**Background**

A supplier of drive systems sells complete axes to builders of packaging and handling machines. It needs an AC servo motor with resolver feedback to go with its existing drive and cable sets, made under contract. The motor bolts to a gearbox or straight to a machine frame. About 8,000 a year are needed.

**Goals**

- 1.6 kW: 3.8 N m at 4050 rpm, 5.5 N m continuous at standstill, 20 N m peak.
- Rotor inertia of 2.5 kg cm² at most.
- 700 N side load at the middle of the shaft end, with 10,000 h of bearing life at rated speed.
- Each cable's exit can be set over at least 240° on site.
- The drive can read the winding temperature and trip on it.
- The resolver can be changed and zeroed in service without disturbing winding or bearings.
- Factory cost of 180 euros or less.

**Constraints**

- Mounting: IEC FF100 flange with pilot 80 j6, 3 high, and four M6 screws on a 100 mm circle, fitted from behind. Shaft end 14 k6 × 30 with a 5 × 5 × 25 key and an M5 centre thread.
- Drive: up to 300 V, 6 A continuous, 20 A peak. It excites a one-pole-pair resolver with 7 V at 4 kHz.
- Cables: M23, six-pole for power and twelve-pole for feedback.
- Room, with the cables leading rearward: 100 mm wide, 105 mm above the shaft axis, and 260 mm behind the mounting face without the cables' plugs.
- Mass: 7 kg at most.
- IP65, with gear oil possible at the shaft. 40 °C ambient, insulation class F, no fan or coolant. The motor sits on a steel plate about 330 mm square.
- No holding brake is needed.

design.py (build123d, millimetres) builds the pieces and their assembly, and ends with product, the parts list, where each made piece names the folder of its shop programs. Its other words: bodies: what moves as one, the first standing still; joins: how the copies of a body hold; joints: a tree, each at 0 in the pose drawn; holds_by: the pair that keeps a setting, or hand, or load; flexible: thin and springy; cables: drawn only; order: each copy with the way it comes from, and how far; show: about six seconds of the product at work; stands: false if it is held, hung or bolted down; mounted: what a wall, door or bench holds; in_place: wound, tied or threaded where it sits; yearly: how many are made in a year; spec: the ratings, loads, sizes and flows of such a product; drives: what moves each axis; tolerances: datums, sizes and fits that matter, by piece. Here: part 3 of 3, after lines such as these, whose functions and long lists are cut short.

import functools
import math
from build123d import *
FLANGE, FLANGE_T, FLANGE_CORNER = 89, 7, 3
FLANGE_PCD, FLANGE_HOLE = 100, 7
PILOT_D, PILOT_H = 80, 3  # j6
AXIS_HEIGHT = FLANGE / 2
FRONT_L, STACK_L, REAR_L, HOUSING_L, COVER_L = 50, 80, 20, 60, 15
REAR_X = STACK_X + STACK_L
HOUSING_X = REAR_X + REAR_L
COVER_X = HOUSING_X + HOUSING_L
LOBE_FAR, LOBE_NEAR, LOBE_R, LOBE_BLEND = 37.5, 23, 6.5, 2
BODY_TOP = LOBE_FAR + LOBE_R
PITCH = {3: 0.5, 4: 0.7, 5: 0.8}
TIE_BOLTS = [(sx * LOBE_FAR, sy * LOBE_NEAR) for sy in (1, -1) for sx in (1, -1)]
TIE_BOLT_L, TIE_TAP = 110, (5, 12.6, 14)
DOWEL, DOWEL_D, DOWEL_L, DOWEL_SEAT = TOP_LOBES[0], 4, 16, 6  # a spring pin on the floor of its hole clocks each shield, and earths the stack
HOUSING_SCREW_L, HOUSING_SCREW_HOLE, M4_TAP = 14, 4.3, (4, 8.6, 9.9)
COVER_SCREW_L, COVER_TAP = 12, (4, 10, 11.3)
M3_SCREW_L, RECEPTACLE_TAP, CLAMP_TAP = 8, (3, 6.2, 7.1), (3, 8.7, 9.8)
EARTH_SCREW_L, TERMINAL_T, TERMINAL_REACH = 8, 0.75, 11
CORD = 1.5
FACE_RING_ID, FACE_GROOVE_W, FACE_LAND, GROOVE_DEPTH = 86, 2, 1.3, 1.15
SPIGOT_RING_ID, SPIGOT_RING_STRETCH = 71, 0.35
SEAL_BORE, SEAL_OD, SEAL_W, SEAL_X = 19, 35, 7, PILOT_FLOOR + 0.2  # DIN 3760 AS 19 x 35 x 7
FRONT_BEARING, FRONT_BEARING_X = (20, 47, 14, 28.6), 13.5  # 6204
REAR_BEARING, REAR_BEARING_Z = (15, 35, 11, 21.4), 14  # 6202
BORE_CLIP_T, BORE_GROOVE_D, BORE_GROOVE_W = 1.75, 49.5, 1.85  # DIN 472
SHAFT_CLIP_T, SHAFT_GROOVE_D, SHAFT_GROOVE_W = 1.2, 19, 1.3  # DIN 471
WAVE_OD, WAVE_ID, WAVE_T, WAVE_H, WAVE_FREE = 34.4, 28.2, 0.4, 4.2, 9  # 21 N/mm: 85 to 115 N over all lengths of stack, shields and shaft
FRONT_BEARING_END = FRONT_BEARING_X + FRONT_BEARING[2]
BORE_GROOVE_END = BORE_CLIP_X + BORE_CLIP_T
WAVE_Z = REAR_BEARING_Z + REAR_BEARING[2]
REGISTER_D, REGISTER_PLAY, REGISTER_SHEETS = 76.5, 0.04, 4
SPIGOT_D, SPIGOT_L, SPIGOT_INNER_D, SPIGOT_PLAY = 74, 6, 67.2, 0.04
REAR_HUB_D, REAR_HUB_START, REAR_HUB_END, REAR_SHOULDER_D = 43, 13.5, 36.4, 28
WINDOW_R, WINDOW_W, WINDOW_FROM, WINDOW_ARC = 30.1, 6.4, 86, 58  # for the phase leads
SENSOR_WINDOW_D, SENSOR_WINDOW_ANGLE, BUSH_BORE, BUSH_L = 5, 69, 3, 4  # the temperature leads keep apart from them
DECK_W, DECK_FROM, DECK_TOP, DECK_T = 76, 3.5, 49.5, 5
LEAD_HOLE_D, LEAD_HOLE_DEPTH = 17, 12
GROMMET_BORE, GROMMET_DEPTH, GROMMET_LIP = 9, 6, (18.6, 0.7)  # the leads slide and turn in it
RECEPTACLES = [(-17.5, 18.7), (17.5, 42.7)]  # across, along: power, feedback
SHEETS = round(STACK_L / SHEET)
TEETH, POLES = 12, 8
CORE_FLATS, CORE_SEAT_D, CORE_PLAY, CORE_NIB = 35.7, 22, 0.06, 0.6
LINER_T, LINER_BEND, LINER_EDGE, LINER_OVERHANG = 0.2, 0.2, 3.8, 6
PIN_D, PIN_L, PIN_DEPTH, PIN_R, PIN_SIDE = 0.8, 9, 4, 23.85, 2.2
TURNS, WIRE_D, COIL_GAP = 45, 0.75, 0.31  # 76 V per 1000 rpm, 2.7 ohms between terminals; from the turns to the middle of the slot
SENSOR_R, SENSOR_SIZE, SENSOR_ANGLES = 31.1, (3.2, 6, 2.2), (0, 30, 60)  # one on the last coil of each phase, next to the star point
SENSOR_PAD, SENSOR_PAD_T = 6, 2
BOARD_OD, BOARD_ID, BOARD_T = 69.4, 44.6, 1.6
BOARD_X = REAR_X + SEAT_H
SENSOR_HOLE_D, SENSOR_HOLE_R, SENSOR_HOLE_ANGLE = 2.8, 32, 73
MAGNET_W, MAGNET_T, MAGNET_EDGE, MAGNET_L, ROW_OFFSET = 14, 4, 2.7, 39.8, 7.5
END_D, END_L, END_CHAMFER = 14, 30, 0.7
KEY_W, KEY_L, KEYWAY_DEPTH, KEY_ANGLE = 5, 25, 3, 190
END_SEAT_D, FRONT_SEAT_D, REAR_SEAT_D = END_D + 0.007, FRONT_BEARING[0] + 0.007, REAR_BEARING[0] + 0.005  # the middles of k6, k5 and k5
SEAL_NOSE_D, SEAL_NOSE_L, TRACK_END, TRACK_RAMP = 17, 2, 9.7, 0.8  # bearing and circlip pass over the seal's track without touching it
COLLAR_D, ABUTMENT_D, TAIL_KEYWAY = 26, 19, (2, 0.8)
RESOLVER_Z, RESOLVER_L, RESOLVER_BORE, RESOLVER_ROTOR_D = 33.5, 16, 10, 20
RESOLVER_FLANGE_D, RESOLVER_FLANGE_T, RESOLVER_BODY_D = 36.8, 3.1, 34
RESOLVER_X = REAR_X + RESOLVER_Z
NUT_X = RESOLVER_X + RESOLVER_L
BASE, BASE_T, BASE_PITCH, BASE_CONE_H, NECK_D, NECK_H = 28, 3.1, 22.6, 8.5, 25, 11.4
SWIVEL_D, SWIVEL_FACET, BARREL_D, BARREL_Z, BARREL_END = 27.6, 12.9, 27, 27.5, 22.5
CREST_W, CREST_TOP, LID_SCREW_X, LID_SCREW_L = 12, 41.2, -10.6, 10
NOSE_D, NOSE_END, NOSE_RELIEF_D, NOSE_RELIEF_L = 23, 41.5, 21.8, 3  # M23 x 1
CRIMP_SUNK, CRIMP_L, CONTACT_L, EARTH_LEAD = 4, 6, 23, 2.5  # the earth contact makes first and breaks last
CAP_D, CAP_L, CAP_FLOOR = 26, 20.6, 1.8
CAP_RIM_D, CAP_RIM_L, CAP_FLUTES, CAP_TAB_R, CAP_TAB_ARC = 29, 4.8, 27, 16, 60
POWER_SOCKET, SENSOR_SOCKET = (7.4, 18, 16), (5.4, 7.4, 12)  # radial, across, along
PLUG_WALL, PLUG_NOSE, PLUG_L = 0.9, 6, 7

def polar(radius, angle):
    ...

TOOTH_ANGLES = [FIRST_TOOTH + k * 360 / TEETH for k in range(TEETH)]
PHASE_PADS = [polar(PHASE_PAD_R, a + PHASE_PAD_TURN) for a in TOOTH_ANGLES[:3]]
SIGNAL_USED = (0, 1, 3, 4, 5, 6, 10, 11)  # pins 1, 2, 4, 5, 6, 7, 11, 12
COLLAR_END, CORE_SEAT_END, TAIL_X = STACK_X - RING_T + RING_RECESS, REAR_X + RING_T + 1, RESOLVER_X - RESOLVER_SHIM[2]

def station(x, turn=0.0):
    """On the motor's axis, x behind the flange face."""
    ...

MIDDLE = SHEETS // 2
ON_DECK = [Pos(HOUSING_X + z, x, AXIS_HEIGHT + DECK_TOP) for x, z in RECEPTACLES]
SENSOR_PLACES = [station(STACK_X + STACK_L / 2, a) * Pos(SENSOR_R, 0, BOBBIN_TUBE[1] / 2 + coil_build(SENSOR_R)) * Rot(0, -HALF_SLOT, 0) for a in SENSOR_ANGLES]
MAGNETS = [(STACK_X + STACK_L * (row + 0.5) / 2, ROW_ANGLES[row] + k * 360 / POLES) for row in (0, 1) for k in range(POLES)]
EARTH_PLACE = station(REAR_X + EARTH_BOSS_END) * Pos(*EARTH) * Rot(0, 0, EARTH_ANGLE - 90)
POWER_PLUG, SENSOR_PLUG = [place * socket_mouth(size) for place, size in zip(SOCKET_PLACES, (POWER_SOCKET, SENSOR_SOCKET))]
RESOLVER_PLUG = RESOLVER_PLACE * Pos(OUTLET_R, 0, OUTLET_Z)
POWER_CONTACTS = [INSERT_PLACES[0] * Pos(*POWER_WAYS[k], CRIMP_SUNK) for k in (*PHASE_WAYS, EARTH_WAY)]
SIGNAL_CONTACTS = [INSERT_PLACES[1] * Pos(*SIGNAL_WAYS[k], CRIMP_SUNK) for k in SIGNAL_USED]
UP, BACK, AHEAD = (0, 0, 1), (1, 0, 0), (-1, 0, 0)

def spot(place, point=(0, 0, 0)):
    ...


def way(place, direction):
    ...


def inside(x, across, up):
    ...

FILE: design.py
def round_axis(angle):
    """The direction of rising angle round the motor's axis."""
    return (0, *polar(1, angle + 90))


ELBOWS = ["power elbow", "feedback elbow"]
BOARD_BACK = BOARD_X + BOARD_T
POWER_D, SIGNAL_D, SENSOR_LEAD_D = 2, 1, 1.3  # 1 mm2 and 0.14 mm2, insulated with ETFE; the sensors' own leads are insulated twice
PHASE_COLOURS, POWER_PITCH, SIGNAL_PITCH = ("black", "brown", "grey"), 5.7, 3
LOOP_X, LOOP_R, LANE_R = COVER_X - 5, 32, 2
SENSOR_BEND, SENSOR_LOOP_ANGLE = 4, -45
# Where each contact's lead lies round the middle of its grommet, in degrees
POWER_LANES, SIGNAL_LANES = (270, 0, 90, 180), (180, 90, 135, 225, 270, 315, 0, 45)


def wire(d, colour, points, more=()):
    return {"d": d, "finish": f"{colour} plastic", "through": [*[["frame", list(p), list(heading)] for p, heading in points], *more]}


def service_loop(start, angle, beyond):
    """From a rearward lead at start, round before the cover and forward again at angle: 35 or more of slack for wiring and swivelling an elbow."""
    back = inside(LOOP_X - 10, *polar(LOOP_R, angle))
    apex = (LOOP_X + beyond, (start[1] + back[1]) / 2, (start[2] + back[2]) / 2)
    return [(start, BACK), (apex, (0, back[1] - start[1], back[2] - start[2])), (back, (-1, 0, 0.5))]


def lead(colour, points, elbow, pin):
    """A wire through points of the frame, then loose through its grommet and round the elbow into the crimp of its contact."""
    x, y, z = spot((POWER_CONTACTS, SIGNAL_CONTACTS)[elbow][pin])
    across, ahead = polar(LANE_R, (POWER_LANES, SIGNAL_LANES)[elbow][pin])
    below, above = [spot(ON_DECK[elbow], (-ahead, across, height)) for height in (-GROMMET_DEPTH - 2, GROMMET_LIP[1])]
    entry = x - CRIMP_SUNK - 1
    bend = [[[above[0], (y + above[1]) / 2, z - (entry - above[0])], [0, 0.1 * (y - above[1]), 1]], [[entry, y, z], BACK], [[x, y, z], BACK]]
    return wire((POWER_D, SIGNAL_D)[elbow], colour, [*points, (below, UP), (above, UP)], [[ELBOWS[elbow], *point] for point in bend])


def power_lead(colour, points, pin):
    rise = inside(HOUSING_X + 28 - pin, -20 - 1.2 * pin, 35 - 1.8 * pin)
    return lead(colour, [*points, (rise, (-1, 0.3, 0.3))], 0, pin)


def phase_leads():
    """From the board through the window to the socket, and from the plug to the receptacle."""
    leads = []
    for pin, (pad, colour) in enumerate(zip(PHASE_PADS, PHASE_COLOURS)):
        window = inside(HOUSING_X - 2, *polar(WINDOW_R + 0.5, WINDOW_FROM + pin * WINDOW_ARC / 2))
        socket, plug = [spot(POWER_PLUG, (0, (pin - 1) * POWER_PITCH, z)) for z in (-POWER_SOCKET[2], PLUG_L)]
        leads.append(wire(POWER_D, colour, [(inside(BOARD_BACK, *pad), BACK), (window, BACK), (socket, BACK)]))
        leads.append(power_lead(colour, service_loop(plug, 158 - 4 * pin, 4 - 2.2 * pin), pin))
    return leads


def earth_lead():
    crimp, heading = spot(EARTH_PLACE, (TERMINAL_REACH, 0, 1.65)), way(EARTH_PLACE, (1, 0, 0))
    return power_lead("green", [(crimp, heading), *service_loop(inside(NUT_X, *polar(LOOP_R, 190)), 162, 0)], 3)


def resolver_leads():
    plugs = [spot(RESOLVER_PLUG, (1.1 * side, SIGNAL_PITCH * along, PLUG_L)) for along in (-1, 0, 1) for side in (-1, 1)]
    colours = ("red", "white", "yellow", "blue", "orange", "black")
    return [lead(colour, service_loop(plug, 36 + 2 * pin, 6 - pin), 1, pin) for pin, (plug, colour) in enumerate(zip(plugs, colours))]


def sensor_leads():
    """The three sensors in series under the board, then through a hole and a window of their own to the socket, and from the plug to the receptacle."""
    ends = [[(spot(place, (0, side * SENSOR_SIZE[1] / 2, SENSOR_SIZE[2] / 2)), round_axis(a)) for side in (-1, 1)] for place, a in zip(SENSOR_PLACES, SENSOR_ANGLES)]
    leads = [wire(SENSOR_LEAD_D, "white", [a[1], b[0]]) for a, b in zip(ends, ends[1:])]
    under = lambda depth, radius, angle: inside(BOARD_X - depth, *polar(radius, angle))
    # The first lead turns back in a loop over the next two coils, and runs inside the sensors to the hole
    middle = station(BOARD_X - SENSOR_PAD_T, SENSOR_LOOP_ANGLE) * Pos(SENSOR_R, 0)
    loop = [(spot(middle, polar(SENSOR_BEND, a)), round_axis(SENSOR_LOOP_ANGLE + a + 180)) for a in (15, -50, -115, -180)]
    lane = [(under(depth, SENSOR_R - SENSOR_BEND, a), round_axis(a)) for depth, a in ((2.8, -20), (2.8, 10), (2.8, 40), (4.2, 60))]
    way_back = [(ends[0][0][0], round_axis(180)), *loop, *lane]
    for side, start, pin in ((-1, way_back, 6), (1, [ends[2][1]], 7)):
        apart = side * SENSOR_LEAD_D / 2
        hole = [(inside(BOARD_X + 1, *polar(SENSOR_HOLE_R + apart, SENSOR_HOLE_ANGLE)), BACK)]
        window = [(inside(x, *polar(WINDOW_R + apart, SENSOR_WINDOW_ANGLE)), BACK) for x in (HOUSING_X - BUSH_L + 1.3, HOUSING_X + 1)]
        across = (inside(HOUSING_X + 6.5, *polar(WINDOW_R + apart, 46)), round_axis(226))
        socket, plug = [spot(SENSOR_PLUG, (0, side * SIGNAL_PITCH / 2, z)) for z in (-SENSOR_SOCKET[2], PLUG_L)]
        leads.append(wire(SENSOR_LEAD_D, "white", [*start, *hole, *window, across, (socket, BACK)]))
        leads.append(lead("white", service_loop(plug, 54 - side, 2 - side), 1, pin))
    return leads


# Product


def copies(name, count, first=1):
    return [f"{name}-{k}" for k in range(first, first + count)]


def put(names, direction, travel):
    return {"put": [names] if isinstance(names, str) else names, "from": list(direction), "travel": travel}


def one_by_one(names, direction, travel):
    return [put(name, direction, travel) for name in names]


def outward(angle):
    return (0, *polar(1, angle))


def made(folder, material, finish, **more):
    return {"folder": folder, "material": material, "finish": finish, **more}


def thread(d, mouth, end, male=False, pitch=None):
    return {"male": male, "d": d, "pitch": pitch or PITCH[d], "from": list(mouth), "to": list(end)}

def fit(d, z, size, **more):
    """The tolerance of a round face about a piece's axis."""
    return {"at": [d / 2, 0, z], "size": size, **more}


def placed(point, band):
    """The tolerance of a plane face from the first datum."""
    return {"at": list(point), "place": band}


GENERAL = "ISO 2768-mK"
YOKE = copies("Register lamination", REGISTER_SHEETS) + copies("Yoke lamination", SHEETS - 2 * REGISTER_SHEETS) + copies("Register lamination", REGISTER_SHEETS, REGISTER_SHEETS + 1)
STAR, CORE = ["Star end lamination-1", *copies("Star lamination", SHEETS - 1)], copies("Rotor lamination", SHEETS)
PACKS = [CORE[:MIDDLE], CORE[MIDDLE:]]
BOBBINS, COILS, MAGNET_COPIES = copies("Bobbin", TEETH), copies("Stator coil", TEETH), copies("Rotor magnet", 2 * POLES)
PINS, LINERS = [[copies(name, 2, 2 * k + 1) for k in range(TEETH)] for name in ("Terminal pin", "Slot liner")]
SENSORS, PADS = ["PTC thermistor-1", "KTY sensor-1", "PTC thermistor-2"], copies("Sensor pad", 3)
CONTACTS = [[*copies("Power contact", 3), "Earth contact-1"], copies("Signal contact", len(SIGNAL_USED))]
INSERTS = [["Power insert-1", "Earth spring-1"], ["Feedback insert-1"]]
PLUGS = [("Power plug-1", "Power socket-1"), ("Sensor plug-1", "Sensor socket-1"), ("Resolver plug-1", "Resolver stator-1")]
ON_REGISTER = polar((REGISTER_D - REGISTER_PLAY) / 2, math.degrees(math.atan2(LOBE_NEAR, LOBE_FAR)))
ELBOW_RANGES = [{"range": [-263, 9]}, {"range": [-83, 196], "after": {ELBOWS[0]: -130}}]  # each elbow swivels until it meets its neighbour

SHEET_STEEL, CAST, BLACK = "electrical steel M400-50A", "aluminium A380", "#1c1d1f paint"
RECEPTACLE = "M23 angled receptacle, rotatable flange 28 x 28 with conductive friction swivel, IP67"
POWER_INSERT = "M23 power connector insert, 6 poles, keyed, with earth spring to the shell, 630 V 28 A"
RESOLVER = "brushless resolver size 15, one pole pair, 7 V 4 kHz, ratio 0.3, keyed rotor, with socket"
SCREW_SEAL, BOLT_SEAL = "bonded seal M4, 4.5 x 7 x 1, FKM", "self-centring bonded seal M5, 5.7 x 9 x 1, FKM"
FRONT_BEARING_NAME, REAR_BEARING_NAME = [f"ball bearing {size}, clearance C3, polyurea grease for 160 C" for size in ("6204-2Z, 20 x 47 x 14", "6202-2Z, 15 x 35 x 11")]
SLEEVED = "in two sleeves, with double-insulated leads, reinforced insulation 4 kV"

product = {
    "name": "Industrial AC servo motor with resolver, 1.6 kW",
    "yearly": 8000,
    "pieces": {
        "Front shield": made("front_shield", CAST, BLACK, threads=[thread(5, (*p, FRONT_L), (*p, FRONT_L - TIE_TAP[1])) for p in TIE_BOLTS]),
        "Rear shield": made("rear_shield", CAST, BLACK),
        "Connector housing": made("connector_housing", CAST, BLACK),
        "Rear cover": made("rear_cover", CAST, BLACK),
        # The yoke's sheets keep their mill coat; only the stack's edge is black, from the last coat over the closed motor
        "Yoke lamination": made("yoke_lamination", SHEET_STEEL, BLACK),
        "Register lamination": made("register_lamination", SHEET_STEEL, BLACK),
        "Star lamination": made("star_lamination", SHEET_STEEL, "grey steel"),
        "Star end lamination": made("star_end_lamination", SHEET_STEEL, "grey steel"),
        "Rotor lamination": made("rotor_lamination", SHEET_STEEL, "grey steel"),
        "Bobbin": made("bobbin", "PPS-GF40", "#4a3b2a plastic"),
        "Sensor pad": made("sensor_pad", "silicone", "grey rubber"),
        "Connection board": made("connection_board", "FR4", "green"),  # a high-Tg laminate rated 150 C
        "Shaft": made("shaft", "steel C45", "bright steel"),
        "Balance ring": made("balance_ring", "aluminium 7075-T6", "aluminium"),
        "Resolver guard": made("resolver_guard", "PA6", "#e6dfc8 plastic"),
        "Cover gasket": made("cover_gasket", "rubber FKM", "black rubber"),
        "Receptacle gasket": made("receptacle_gasket", "rubber FKM", "black rubber"),
        "Protective cap": made("protective_cap", "TPE", "#232426 plastic"),
        "Rating plate": made("rating_plate", "PET", "#d5dae2 plastic"),
        "Warning label": made("warning_label", "PET", "#d9a514 plastic"),
        "Stator coil": {"bought": f"enamelled copper winding wire {WIRE_D}, class F, {TURNS} turns, impregnated with epoxy", "material": "copper", "finish": "copper", "grams": 37},
        "Stator potting": {"bought": "heat-conducting epoxy potting resin, 1.9 W/m K, class H, poured", "material": "epoxy", "finish": "#2b2b2b plastic", "grams": 73},
        "Slot liner": {"bought": f"self-adhesive aramid and polyester insulating tape {LINER_T} x 20, class F, 10 kV, from the roll", "material": "polyester", "finish": "white plastic", "grams": 0.45},
        "Terminal pin": {"bought": f"necked bobbin terminal pin {PIN_D} x {PIN_L}, nickel-plated bronze", "material": "phosphor bronze", "finish": "nickel", "grams": 0.04},
        "Rotor magnet": {"bought": f"neodymium magnet N48UH, crowned segment {MAGNET_L} x {MAGNET_W} x {MAGNET_T}", "material": "neodymium", "finish": "nickel", "grams": 15},
        "Rotor band": {"bought": "glass tape 0.08 in epoxy, three layers, wound", "material": "glass fibre", "finish": "#c9c59a plastic", "grams": 6},
        "KTY sensor": {"bought": f"KTY83-110 silicon temperature sensor, {SLEEVED}", "material": "plastic", "finish": "black plastic", "grams": 0.08},
        "PTC thermistor": {"bought": f"PTC thermistor 150 C, DIN 44081, {SLEEVED}", "material": "plastic", "finish": "black plastic", "grams": 0.08},
        "Power socket": {"bought": "wire socket with screw ear, 3 poles, pitch 5.7, keyed, 600 V 23 A, 130 C", "material": "PA6-GF30 V0", "finish": "black plastic", "grams": 3},
        "Power plug": {"bought": "latching wire plug, 3 poles, pitch 5.7, keyed, 600 V 23 A, 130 C", "material": "PA6-GF30 V0", "finish": "black plastic", "grams": 2},
        "Sensor socket": {"bought": "wire socket with screw ear, 2 poles, pitch 3, keyed, 50 V 2 A, 130 C", "material": "PA6-GF30 V0", "finish": "white plastic", "grams": 0.6},
        "Sensor plug": {"bought": "latching wire plug, 2 poles, pitch 3, keyed, 50 V 2 A, 130 C", "material": "PA6-GF30 V0", "finish": "white plastic", "grams": 0.5},
        "Resolver plug": {"bought": "latching wire plug, 6 poles, pitch 3, keyed, 50 V 2 A, 130 C", "material": "PA6-GF30 V0", "finish": "white plastic", "grams": 0.9},
        "Resolver stator": {"bought": RESOLVER, "material": "steel", "finish": "steel", "grams": 60},
        "Resolver rotor": {"bought": RESOLVER, "material": "steel", "finish": "steel", "grams": 25},
        "Resolver shim": {"bought": "shim ring 10 x 16 x 1, steel, DIN 988", "material": "steel", "finish": "bright steel", "grams": 1},
        "Bearing shim": {"bought": "shim ring 37 x 47 x 0.5, steel, DIN 988", "material": "steel", "finish": "bright steel", "grams": 2.6},
        "Front bearing inner ring": {"bought": FRONT_BEARING_NAME, "material": "steel", "finish": "bright steel", "grams": 34},
        "Front bearing outer ring": {"bought": FRONT_BEARING_NAME, "material": "steel", "finish": "bright steel", "grams": 72},
        "Rear bearing inner ring": {"bought": REAR_BEARING_NAME, "material": "steel", "finish": "bright steel", "grams": 15},
        "Rear bearing outer ring": {"bought": REAR_BEARING_NAME, "material": "steel", "finish": "bright steel", "grams": 30},
        "Bore circlip": {"bought": "bore circlip DIN 472 47 x 1.75, groove 49.5 x 1.85", "material": "spring steel", "finish": "blackened spring steel", "grams": 6.5},
        "Shaft circlip": {"bought": "shaft circlip DIN 471 20 x 1.2, groove 19 x 1.3", "material": "spring steel", "finish": "blackened spring steel", "grams": 1.3},
        "Wave washer": {"bought": f"crest-to-crest wave spring for bearing 6202, {WAVE_OD} x {WAVE_ID} x {WAVE_T}, 3 turns, {WAVE_FREE} free, 100 N at {WAVE_H}", "material": "spring steel",
                        "finish": "bright steel", "grams": 2.9, "flexible": True},
        "Shaft seal": {"bought": "rotary shaft seal 19 x 35 x 7, type AS, FKM, stainless spring, greased", "material": "rubber FKM", "finish": "black rubber", "grams": 10},
        "Stack O-ring": {"bought": f"O-ring {FACE_RING_ID} x {CORD} FKM, laid into a formed groove", "material": "rubber FKM", "finish": "black rubber", "grams": 0.9},
        "Spigot O-ring": {"bought": f"ORING {SPIGOT_RING_ID}x{CORD}", "material": "rubber FKM"},
        "Bonded seal ring": {"bought": SCREW_SEAL, "material": "zinc steel", "finish": "zinc steel", "grams": 0.12},
        "Bonded seal lip": {"bought": SCREW_SEAL, "material": "rubber FKM", "finish": "black rubber", "grams": 0.01},
        "Tie bolt seal ring": {"bought": BOLT_SEAL, "material": "zinc steel", "finish": "zinc steel", "grams": 0.2},
        "Tie bolt seal lip": {"bought": BOLT_SEAL, "material": "rubber FKM", "finish": "black rubber", "grams": 0.02},
        "Key": {"bought": "parallel key DIN6885 A 5 x 5 x 25, steel C45", "material": "steel C45", "finish": "bright steel", "grams": 4.7},
        "Spring pin": {"bought": f"slotted spring pin ISO 8752 {DOWEL_D} x {DOWEL_L}, heavy duty, 11.24 kN", "material": "spring steel", "finish": "oiled spring steel", "grams": 0.933},
        "Tie bolt, thread lock": {"bought": f"ISO4762 M5x{TIE_BOLT_L}", "finish": "zinc steel"},
        "Housing screw, thread lock": {"bought": f"ISO4762 M4x{HOUSING_SCREW_L}", "finish": "zinc steel"},
        "Cover screw, thread lock": {"bought": f"ISO10642 M4x{COVER_SCREW_L}", "finish": BLACK},
        "Receptacle screw, thread lock": {"bought": f"ISO7045 M3x{M3_SCREW_L}", "finish": BLACK},
        "Clamp screw, thread lock": {"bought": f"ISO7045 M3x{M3_SCREW_L}"},
        "Socket screw, thread lock": {"bought": f"ISO7045 M3x{M3_SCREW_L}"},
        "Serrated washer": {"bought": "serrated lock washer M3, DIN 6798 A, 3.2 x 6 x 0.4", "material": "spring steel", "finish": "blackened spring steel", "grams": 0.06},
        "Clamp washer": {"bought": "large washer ISO7093 M3, 9 x 0.8, zinc steel", "material": "steel", "finish": "zinc steel", "grams": 0.35},
        "Resolver nut, thread lock": {"bought": "ISO4032 M8x1"},
        "Earth screw": {"bought": f"ISO7045 M4x{EARTH_SCREW_L}"},
        "Earth lock washer": {"bought": "spring lock washer M4, DIN 127 B, 4.1 x 7.6 x 0.9", "material": "spring steel", "finish": "zinc steel", "grams": 0.2},
        "Earth terminal": {"bought": "crimp ring terminal M4, bare, 0.5-1.5 mm2", "material": "copper, tinned", "finish": "tin", "grams": 0.6},
        "Receptacle flange": {"bought": RECEPTACLE, "material": "zinc", "finish": BLACK, "grams": 22},
        "Receptacle swivel": {"bought": RECEPTACLE, "material": "zinc", "finish": BLACK, "grams": 40,
                              "threads": [thread(3, (LID_SCREW_X, 0, 36), (LID_SCREW_X, 0, CREST_TOP - LID_SCREW_L - 1.5))]},
        # Barrel and screw come with the receptacle, and are taken off it for wiring
        "Receptacle barrel": {"bought": "M23 angled receptacle, barrel with M23 x 1 coupling thread, IP67", "material": "zinc", "finish": BLACK, "grams": 54},
        "Barrel screw": {"bought": "countersunk hexalobular screw ISO 14581 M3 x 10", "material": "steel", "finish": BLACK, "grams": 0.6,
                         "threads": [thread(3, (0, 0, -1.25), (0, 0, -LID_SCREW_L), male=True)]},
        "Lead grommet": {"bought": f"silicone cable bush for hole {LEAD_HOLE_D}, bore {GROMMET_BORE}", "material": "silicone", "finish": "grey rubber", "grams": 1.2},
        "Sensor lead bush": {"bought": f"silicone cable bush for hole {SENSOR_WINDOW_D}, bore {BUSH_BORE}", "material": "silicone", "finish": "grey rubber", "grams": 0.1},
        "Power insert": {"bought": POWER_INSERT, "material": "PA6", "finish": "orange plastic", "grams": 7},
        "Earth spring": {"bought": POWER_INSERT, "material": "phosphor bronze", "finish": "nickel", "grams": 0.05, "flexible": True},
        "Feedback insert": {"bought": "M23 signal connector insert, 12 poles, keyed, 160 V 7 A", "material": "PA6", "finish": "white plastic", "grams": 6},
        "Power contact": {"bought": "crimp contact pin 2 mm, 28 A, gold plated", "material": "brass", "finish": "gold", "grams": 0.8},
        "Earth contact": {"bought": "crimp contact pin 2 mm, leading, for earth, 28 A, gold plated", "material": "brass", "finish": "gold", "grams": 0.9},
        "Signal contact": {"bought": "crimp contact pin 1 mm, 7 A, gold plated", "material": "brass", "finish": "gold", "grams": 0.3},
    },
    "bodies": {
        "frame": ["Front shield-1"],
        "rotor": ["Shaft-1", "Key-1", *CORE, *MAGNET_COPIES, *copies("Balance ring", 2), "Rotor band-1", "Front bearing inner ring-1", "Rear bearing inner ring-1",
                  "Shaft circlip-1", "Resolver shim-1", "Resolver rotor-1", "Resolver nut, thread lock-1"],
        **{ELBOWS[k]: [f"{name}-{k + 1}" for name in ("Receptacle swivel", "Receptacle barrel", "Barrel screw", "Protective cap")] + INSERTS[k] + CONTACTS[k] for k in (0, 1)},
    },
    "joins": [
        *[[a, b, "press"] for stack in (YOKE, STAR, *PACKS) for a, b in zip(stack, stack[1:])],
        # The impregnating resin bonds the star in the yoke and all that lies in the slots, and seals the stack
        *[[STAR[k], YOKE[k], "glue"] for k in (REGISTER_SHEETS, MIDDLE, -REGISTER_SHEETS - 1)],
        *[[bobbin, STAR[MIDDLE], "glue"] for bobbin in BOBBINS],
        *[[coil, bobbin, "glue"] for coil, bobbin in zip(COILS, BOBBINS)],
        *[[liner, bobbin, "glue"] for pair, bobbin in zip(LINERS, BOBBINS) for liner in pair],
        *[["Stator potting-1", coil, "glue"] for coil in COILS],
        *[[pin, *join] for pair, bobbin, coil in zip(PINS, BOBBINS, COILS) for pin in pair for join in ((bobbin, "overmould"), (coil, "solder"), ("Connection board-1", "solder"))],
        *[[sensor, coil, "glue"] for sensor, coil in zip(SENSORS, COILS[-3:])],
        *[[pad, "Connection board-1", "glue"] for pad in PADS],
        *[[pack[MIDDLE // 2], "Shaft-1", "glue"] for pack in PACKS],
        *[[magnet, PACKS[k // POLES][MIDDLE // 2 + 2], "glue"] for k, magnet in enumerate(MAGNET_COPIES)],
        *[[name, "Shaft-1", "press"] for name in ("Balance ring-1", "Balance ring-2", "Key-1", "Front bearing inner ring-1", "Rear bearing inner ring-1")],
        *[["Rotor band-1", name, "glue"] for name in copies("Balance ring", 2)],  # and to the crowns of all magnets
        *[["Spring pin-1", name, "press"] for name in ("Front shield-1", YOKE[2 * REGISTER_SHEETS])],
        *[["Spring pin-2", name, "press"] for name in ("Rear shield-1", YOKE[-2 * REGISTER_SHEETS])],
        ["Shaft seal-1", "Front shield-1", "press"],
        ["Sensor lead bush-1", "Rear shield-1", "press"],
        ["Bore circlip-1", "Front shield-1", "snap"],
        ["Shaft circlip-1", "Shaft-1", "snap"],
        ["Resolver guard-1", "Resolver stator-1", "snap"],
        *[[name, "Connector housing-1", "press"] for name in copies("Lead grommet", 2)],
        # Plugs, inserts and contacts click in behind latches of their own
        *[[*pair, "press"] for pair in PLUGS],
        *[[INSERTS[k][0], f"Receptacle barrel-{k + 1}", "press"] for k in (0, 1)],
        *[[contact, INSERTS[k][0], "press"] for k in (0, 1) for contact in CONTACTS[k]],
        *[[f"Protective cap-{k}", f"Receptacle barrel-{k}", "snap"] for k in (1, 2)],
        ["Rating plate-1", YOKE[MIDDLE], "glue"],
        ["Warning label-1", "Connector housing-1", "glue"],
    ],
    "joints": [
        {"name": "shaft", "type": "hinge", "on": "frame", "moves": "rotor", "at": [FRONT_BEARING_X, 0, AXIS_HEIGHT], "axis": [1, 0, 0]},
        *[{"name": ELBOWS[k], "type": "hinge", "on": "frame", "moves": ELBOWS[k], "at": spot(ON_DECK[k], (0, 0, NECK_H)), "axis": UP, **ELBOW_RANGES[k],
           "holds_by": [f"Receptacle swivel-{k + 1}", f"Receptacle flange-{k + 1}"]} for k in (0, 1)],
    ],
    "drives": [{"joint": "shaft", "by": ["Stator coil-1", "Rotor magnet-1"], "rated": 3.8, "peak": 20, "speed": 4050 * 6, "brake": False}],
    # Supply and signals, all from the drive in its cabinet, which also holds the fuses and the stop circuit:
    #   U, V, W     inverter, 300 V, 3.4 A (4.7 A at standstill, 20 A peak): power pins 4, 5 and 6, three leads of 1 mm2, plug and socket, board, four coils a phase in star
    #   earth       leading contact, with its spring to the shell; lead of 1 mm2 to a ring terminal on the rear shield. Joint faces, threads, stop pads and countersinks
    #               stay bare of paint, and bond the castings; serrated washers bond both receptacles, and with them the cables' screens; spring pins bond the stack
    #   resolver    7 V 4 kHz on feedback pins 1 and 2; cosine on 4 and 5, sine on 6 and 7; plug on the resolver; to the drive's resolver input
    #   temperature PTC, KTY and PTC in series, plug and socket, feedback pins 11 and 12, to the drive's thermal input; its I2t limit guards peaks too short for a sensor
    "cables": [*phase_leads(), earth_lead(), *resolver_leads(), *sensor_leads()],
    "order": [
        # The packs leave the die interlocked
        *[{"group": name, "steps": [{"put": stack[:1]}, *one_by_one(stack[1:], way_in, 5)]}
          for name, stack, way_in in (("front pack", PACKS[0], BACK), ("rear pack", PACKS[1], AHEAD), ("star pack", STAR, BACK), ("yoke pack", YOKE, BACK))],
        {"group": "rotor", "steps": [
            {"put": ["Shaft-1"]},
            *one_by_one(["Balance ring-1", "@front pack", "@rear pack", "Balance ring-2"], BACK, 150),  # the rings go on warm
            *[put(name, outward(angle), 10) for name, (_, angle) in zip(MAGNET_COPIES, MAGNETS)],
            {"put": ["Rotor band-1"], "in_place": "wound"},
            put(["Rear bearing inner ring-1", "Rear bearing outer ring-1"], BACK, 50),
        ]},
        *[{"group": f"pole {k + 1}", "steps": [
            {"put": PINS[k]},
            put(BOBBINS[k], AHEAD, 10),  # moulded over them
            {"put": [COILS[k]], "in_place": "wound"},
            *[put(liner, round_axis(angle + turn), 10) for liner, turn in zip(LINERS[k], (0, 180))],
        ]} for k, angle in enumerate(TOOTH_ANGLES)],
        {"group": "star", "steps": [{"put": ["@star pack"]}, *[put(f"@pole {k + 1}", outward(angle), 15) for k, angle in enumerate(TOOTH_ANGLES)], put(SENSORS, BACK, 10)]},
        {"group": "board", "steps": [{"put": ["Connection board-1"]}, put(PADS, AHEAD, 5)]},
        # The star goes on a mandrel into the warmed yoke, down to the mandrel's plate, which holds it true to the registers until the resin has cured
        {"group": "stator", "steps": [{"put": ["@yoke pack"]}, put("@star", BACK, 100), put("@board", BACK, 10), {"put": ["Stator potting-1"], "in_place": "poured"}]},
        {"group": "rear end", "steps": [
            {"put": ["Rear shield-1"]},
            put("Sensor lead bush-1", BACK, 25),
            *one_by_one(["Spring pin-2", "Stack O-ring-2", "Wave washer-1"], AHEAD, 35),
        ]},
        # The housing is wired on the bench: the leads, drawn out by their loops through swivel and barrel, click into the inserts
        *[{"group": f"barrel {k + 1}", "steps": [{"put": INSERTS[k]}, put(CONTACTS[k], AHEAD, 35), put(f"Receptacle barrel-{k + 1}", AHEAD, 45)]} for k in (0, 1)],
        {"group": "housing", "steps": [
            {"put": ["Connector housing-1"]},
            put(copies("Lead grommet", 2), UP, 15),
            put(copies("Receptacle gasket", 2), UP, 15),
            *[put([f"Receptacle flange-{k}", f"Receptacle swivel-{k}"], UP, 15) for k in (1, 2)],
            put(copies("Serrated washer", 8), UP, 45),
            put(copies("Receptacle screw, thread lock", 8), UP, 45),
            *one_by_one(["@barrel 1", "@barrel 2"], UP, 30),
            put(copies("Barrel screw", 2), UP, 15),
        ]},
        {"put": ["Front shield-1"]},
        put(["Front bearing inner ring-1", "Front bearing outer ring-1"], BACK, 45),
        *one_by_one(["Bearing shim-1", "Bore circlip-1"], BACK, 30),
        *one_by_one(["Spring pin-1", "Stack O-ring-1"], BACK, 15),
        put("@rotor", BACK, 95),
        put("Shaft circlip-1", AHEAD, 45),
        # A soft heat-conducting gap filler, 2 W/m K, is spread round the potting; it closes the gap to the shield's wall, and peels off in service
        put("@stator", BACK, 150),
        put("@rear end", BACK, 75),
        *[put([f"Tie bolt seal ring-{k}", f"Tie bolt seal lip-{k}"], BACK, 45) for k in (1, 2, 3, 4)],
        put(copies("Tie bolt, thread lock", 4), BACK, 115),
        put("Shaft seal-1", AHEAD, 40),
        put("Key-1", outward(KEY_ANGLE), 10),
        put("Resolver shim-1", BACK, 30),
        put(["Resolver rotor-1", "Resolver stator-1"], BACK, 30),
        put("Resolver nut, thread lock-1", BACK, 10),
        put(copies("Clamp washer", 3), BACK, 20),
        # The keyways set the resolver near its zero; with direct current from U to V and W, its stator is turned to read zero, and clamped
        put(copies("Clamp screw, thread lock", 3), BACK, 25),
        put("Resolver guard-1", BACK, 20),
        # The winding's leads come through the windows with their contacts crimped on, and click into the sockets
        put(["Power socket-1", "Sensor socket-1"], BACK, 40),
        put(copies("Socket screw, thread lock", 2), BACK, 40),
        put("Spigot O-ring-1", BACK, 50),
        put("@housing", BACK, 60),
        *[put([f"Bonded seal ring-{k}", f"Bonded seal lip-{k}"], BACK, 60) for k in (1, 2, 3, 4)],
        put(copies("Housing screw, thread lock", 4), BACK, 70),
        *one_by_one(["Earth terminal-1", "Earth lock washer-1", "Earth screw-1"], BACK, 60),
        put([plug for plug, _ in PLUGS], BACK, 45),
        *one_by_one(["Cover gasket-1", "Rear cover-1"], BACK, 15),
        put(copies("Cover screw, thread lock", 4), BACK, 25),
        put(copies("Protective cap", 2), BACK, 25),
        # The closed motor is tested and gets its last coat of paint before the labels
        put("Rating plate-1", UP, 10),
        put("Warning label-1", (0, -1, 0), 10),
    ],
    "show": [
        {"move": {"power elbow": -130, "feedback elbow": 100}, "seconds": 1},
        {"move": {"power elbow": 0, "feedback elbow": 0}, "seconds": 1},
        {"move": {"shaft": 1080}, "seconds": 2},
        {"move": {"shaft": 990}, "seconds": 0.5},
        {"move": {"shaft": 900}, "seconds": 0.5},
        {"move": {"shaft": 0}, "seconds": 1.5},
    ],
    "tolerances": {
        "Front shield": {"general": GENERAL, "datums": [[0, PILOT_D / 2 + 2, 0], [PILOT_D / 2, 0, -PILOT_H / 2]], "features": [
            fit(PILOT_D, -PILOT_H / 2, [-0.007, 0.012]),  # j6
            fit(FRONT_BEARING[1], FRONT_BEARING_END - 5, "H7", position=0.04, ra=0.8),
            fit(SEAL_OD, SEAL_X + SEAL_W / 2, "H8", position=0.05, ra=1.6),
            {"at": [*ON_REGISTER, FRONT_L + 1], "size": "h7", "position": 0.04},
            {"at": [*DOWEL, FRONT_L - 3], "d": DOWEL_D, "size": "H7", "position": 0.1},
            placed((FRONT_BEARING[1] / 2 - 1, 0, FRONT_BEARING_X), 0.05),
            placed((BORE_GROOVE_D / 2 - 0.5, 0, BORE_GROOVE_END), 0.05),
            placed((0, BODY_TOP - 0.7, FRONT_L), 0.05)]},
        "Rear shield": {"general": GENERAL, "datums": [[0, BODY_TOP - 0.7, 0], [REAR_BEARING[1] / 2, 0, WAVE_Z - 5]], "features": [
            fit(REAR_BEARING[1], WAVE_Z - 5, "H7", ra=0.8),
            fit(RESOLVER_FLANGE_D + 0.02, RESOLVER_Z + 1, "H7", position=0.04),
            fit(SPIGOT_D - SPIGOT_PLAY, REAR_L + 1, "h7", position=0.05),
            {"at": [*ON_REGISTER, -1], "size": "h7", "position": 0.03},
            {"at": [*DOWEL, 3], "d": DOWEL_D, "size": "H7", "position": 0.1},
            placed((REAR_SHOULDER_D / 2 + 2, 0, WAVE_Z + WAVE_H), 0.1),
            # Floor and rim of the recess: the resolver's flange always stands proud, so that the washers squeeze it
            placed((REAR_SHOULDER_D / 2 + 2, 0, RESOLVER_Z), 0.05),
            placed((REAR_HUB_D / 2 - 1, 0, REAR_HUB_END), 0.05)]},
        "Connector housing": {"general": GENERAL, "datums": [[0, BODY_TOP - 3, 0], [SPIGOT_D / 2, 0, 3]], "features": [fit(SPIGOT_D, 3, "H7", ra=1.6)]},
        "Shaft": {"general": GENERAL, "datums": [[COLLAR_D / 2 - 1, 0, FRONT_BEARING_END], [FRONT_SEAT_D / 2, 0, FRONT_BEARING_END - 5]], "features": [
            fit(END_SEAT_D, -1, "js6", position=0.02, ra=0.8),
            fit(SEAL_BORE, TRACK_END / 2, "h8", position=0.02, ra=0.4),
            fit(FRONT_SEAT_D, FRONT_BEARING_END - 5, "js5", ra=0.4),
            fit(CORE_SEAT_D, COLLAR_END + 1, "js6", position=0.02),
            fit(REAR_SEAT_D, REAR_X + WAVE_Z - 5, "js5", position=0.01, ra=0.4),
            fit(RESOLVER_BORE - 0.02, RESOLVER_X + 0.5, "h6", position=0.02),
            placed((SHAFT_GROOVE_D / 2 + 0.25, 0, FRONT_BEARING_X - SHAFT_GROOVE_W), 0.05),
            placed((REAR_SEAT_D / 2 + 0.7, 0, REAR_X + REAR_BEARING_Z), 0.15)]},
    },
    "stands": False,
    "mounted": ["Front shield-1"],
    "spec": {
        "size": [END_L + HOUSING_X + RECEPTACLES[1][1] + NOSE_END + CAP_FLOOR, FLANGE, AXIS_HEIGHT + DECK_TOP + BARREL_Z + CAP_TAB_R],
        "grams": 6100,
        "volts": 300,
        "ip": 65,
        "rpm": 4050,
        "ambient": 40,
        "mates": [["Front shield-1", f"PCD {FLANGE_PCD}"]],
        "loads": [{"on": "Shaft-1", "newtons": 700, "way": [0, 0, -1], "at": [-END_L / 2, 0, AXIS_HEIGHT]}, {"joint": "shaft", "newton_metres": 20}],
    },
}
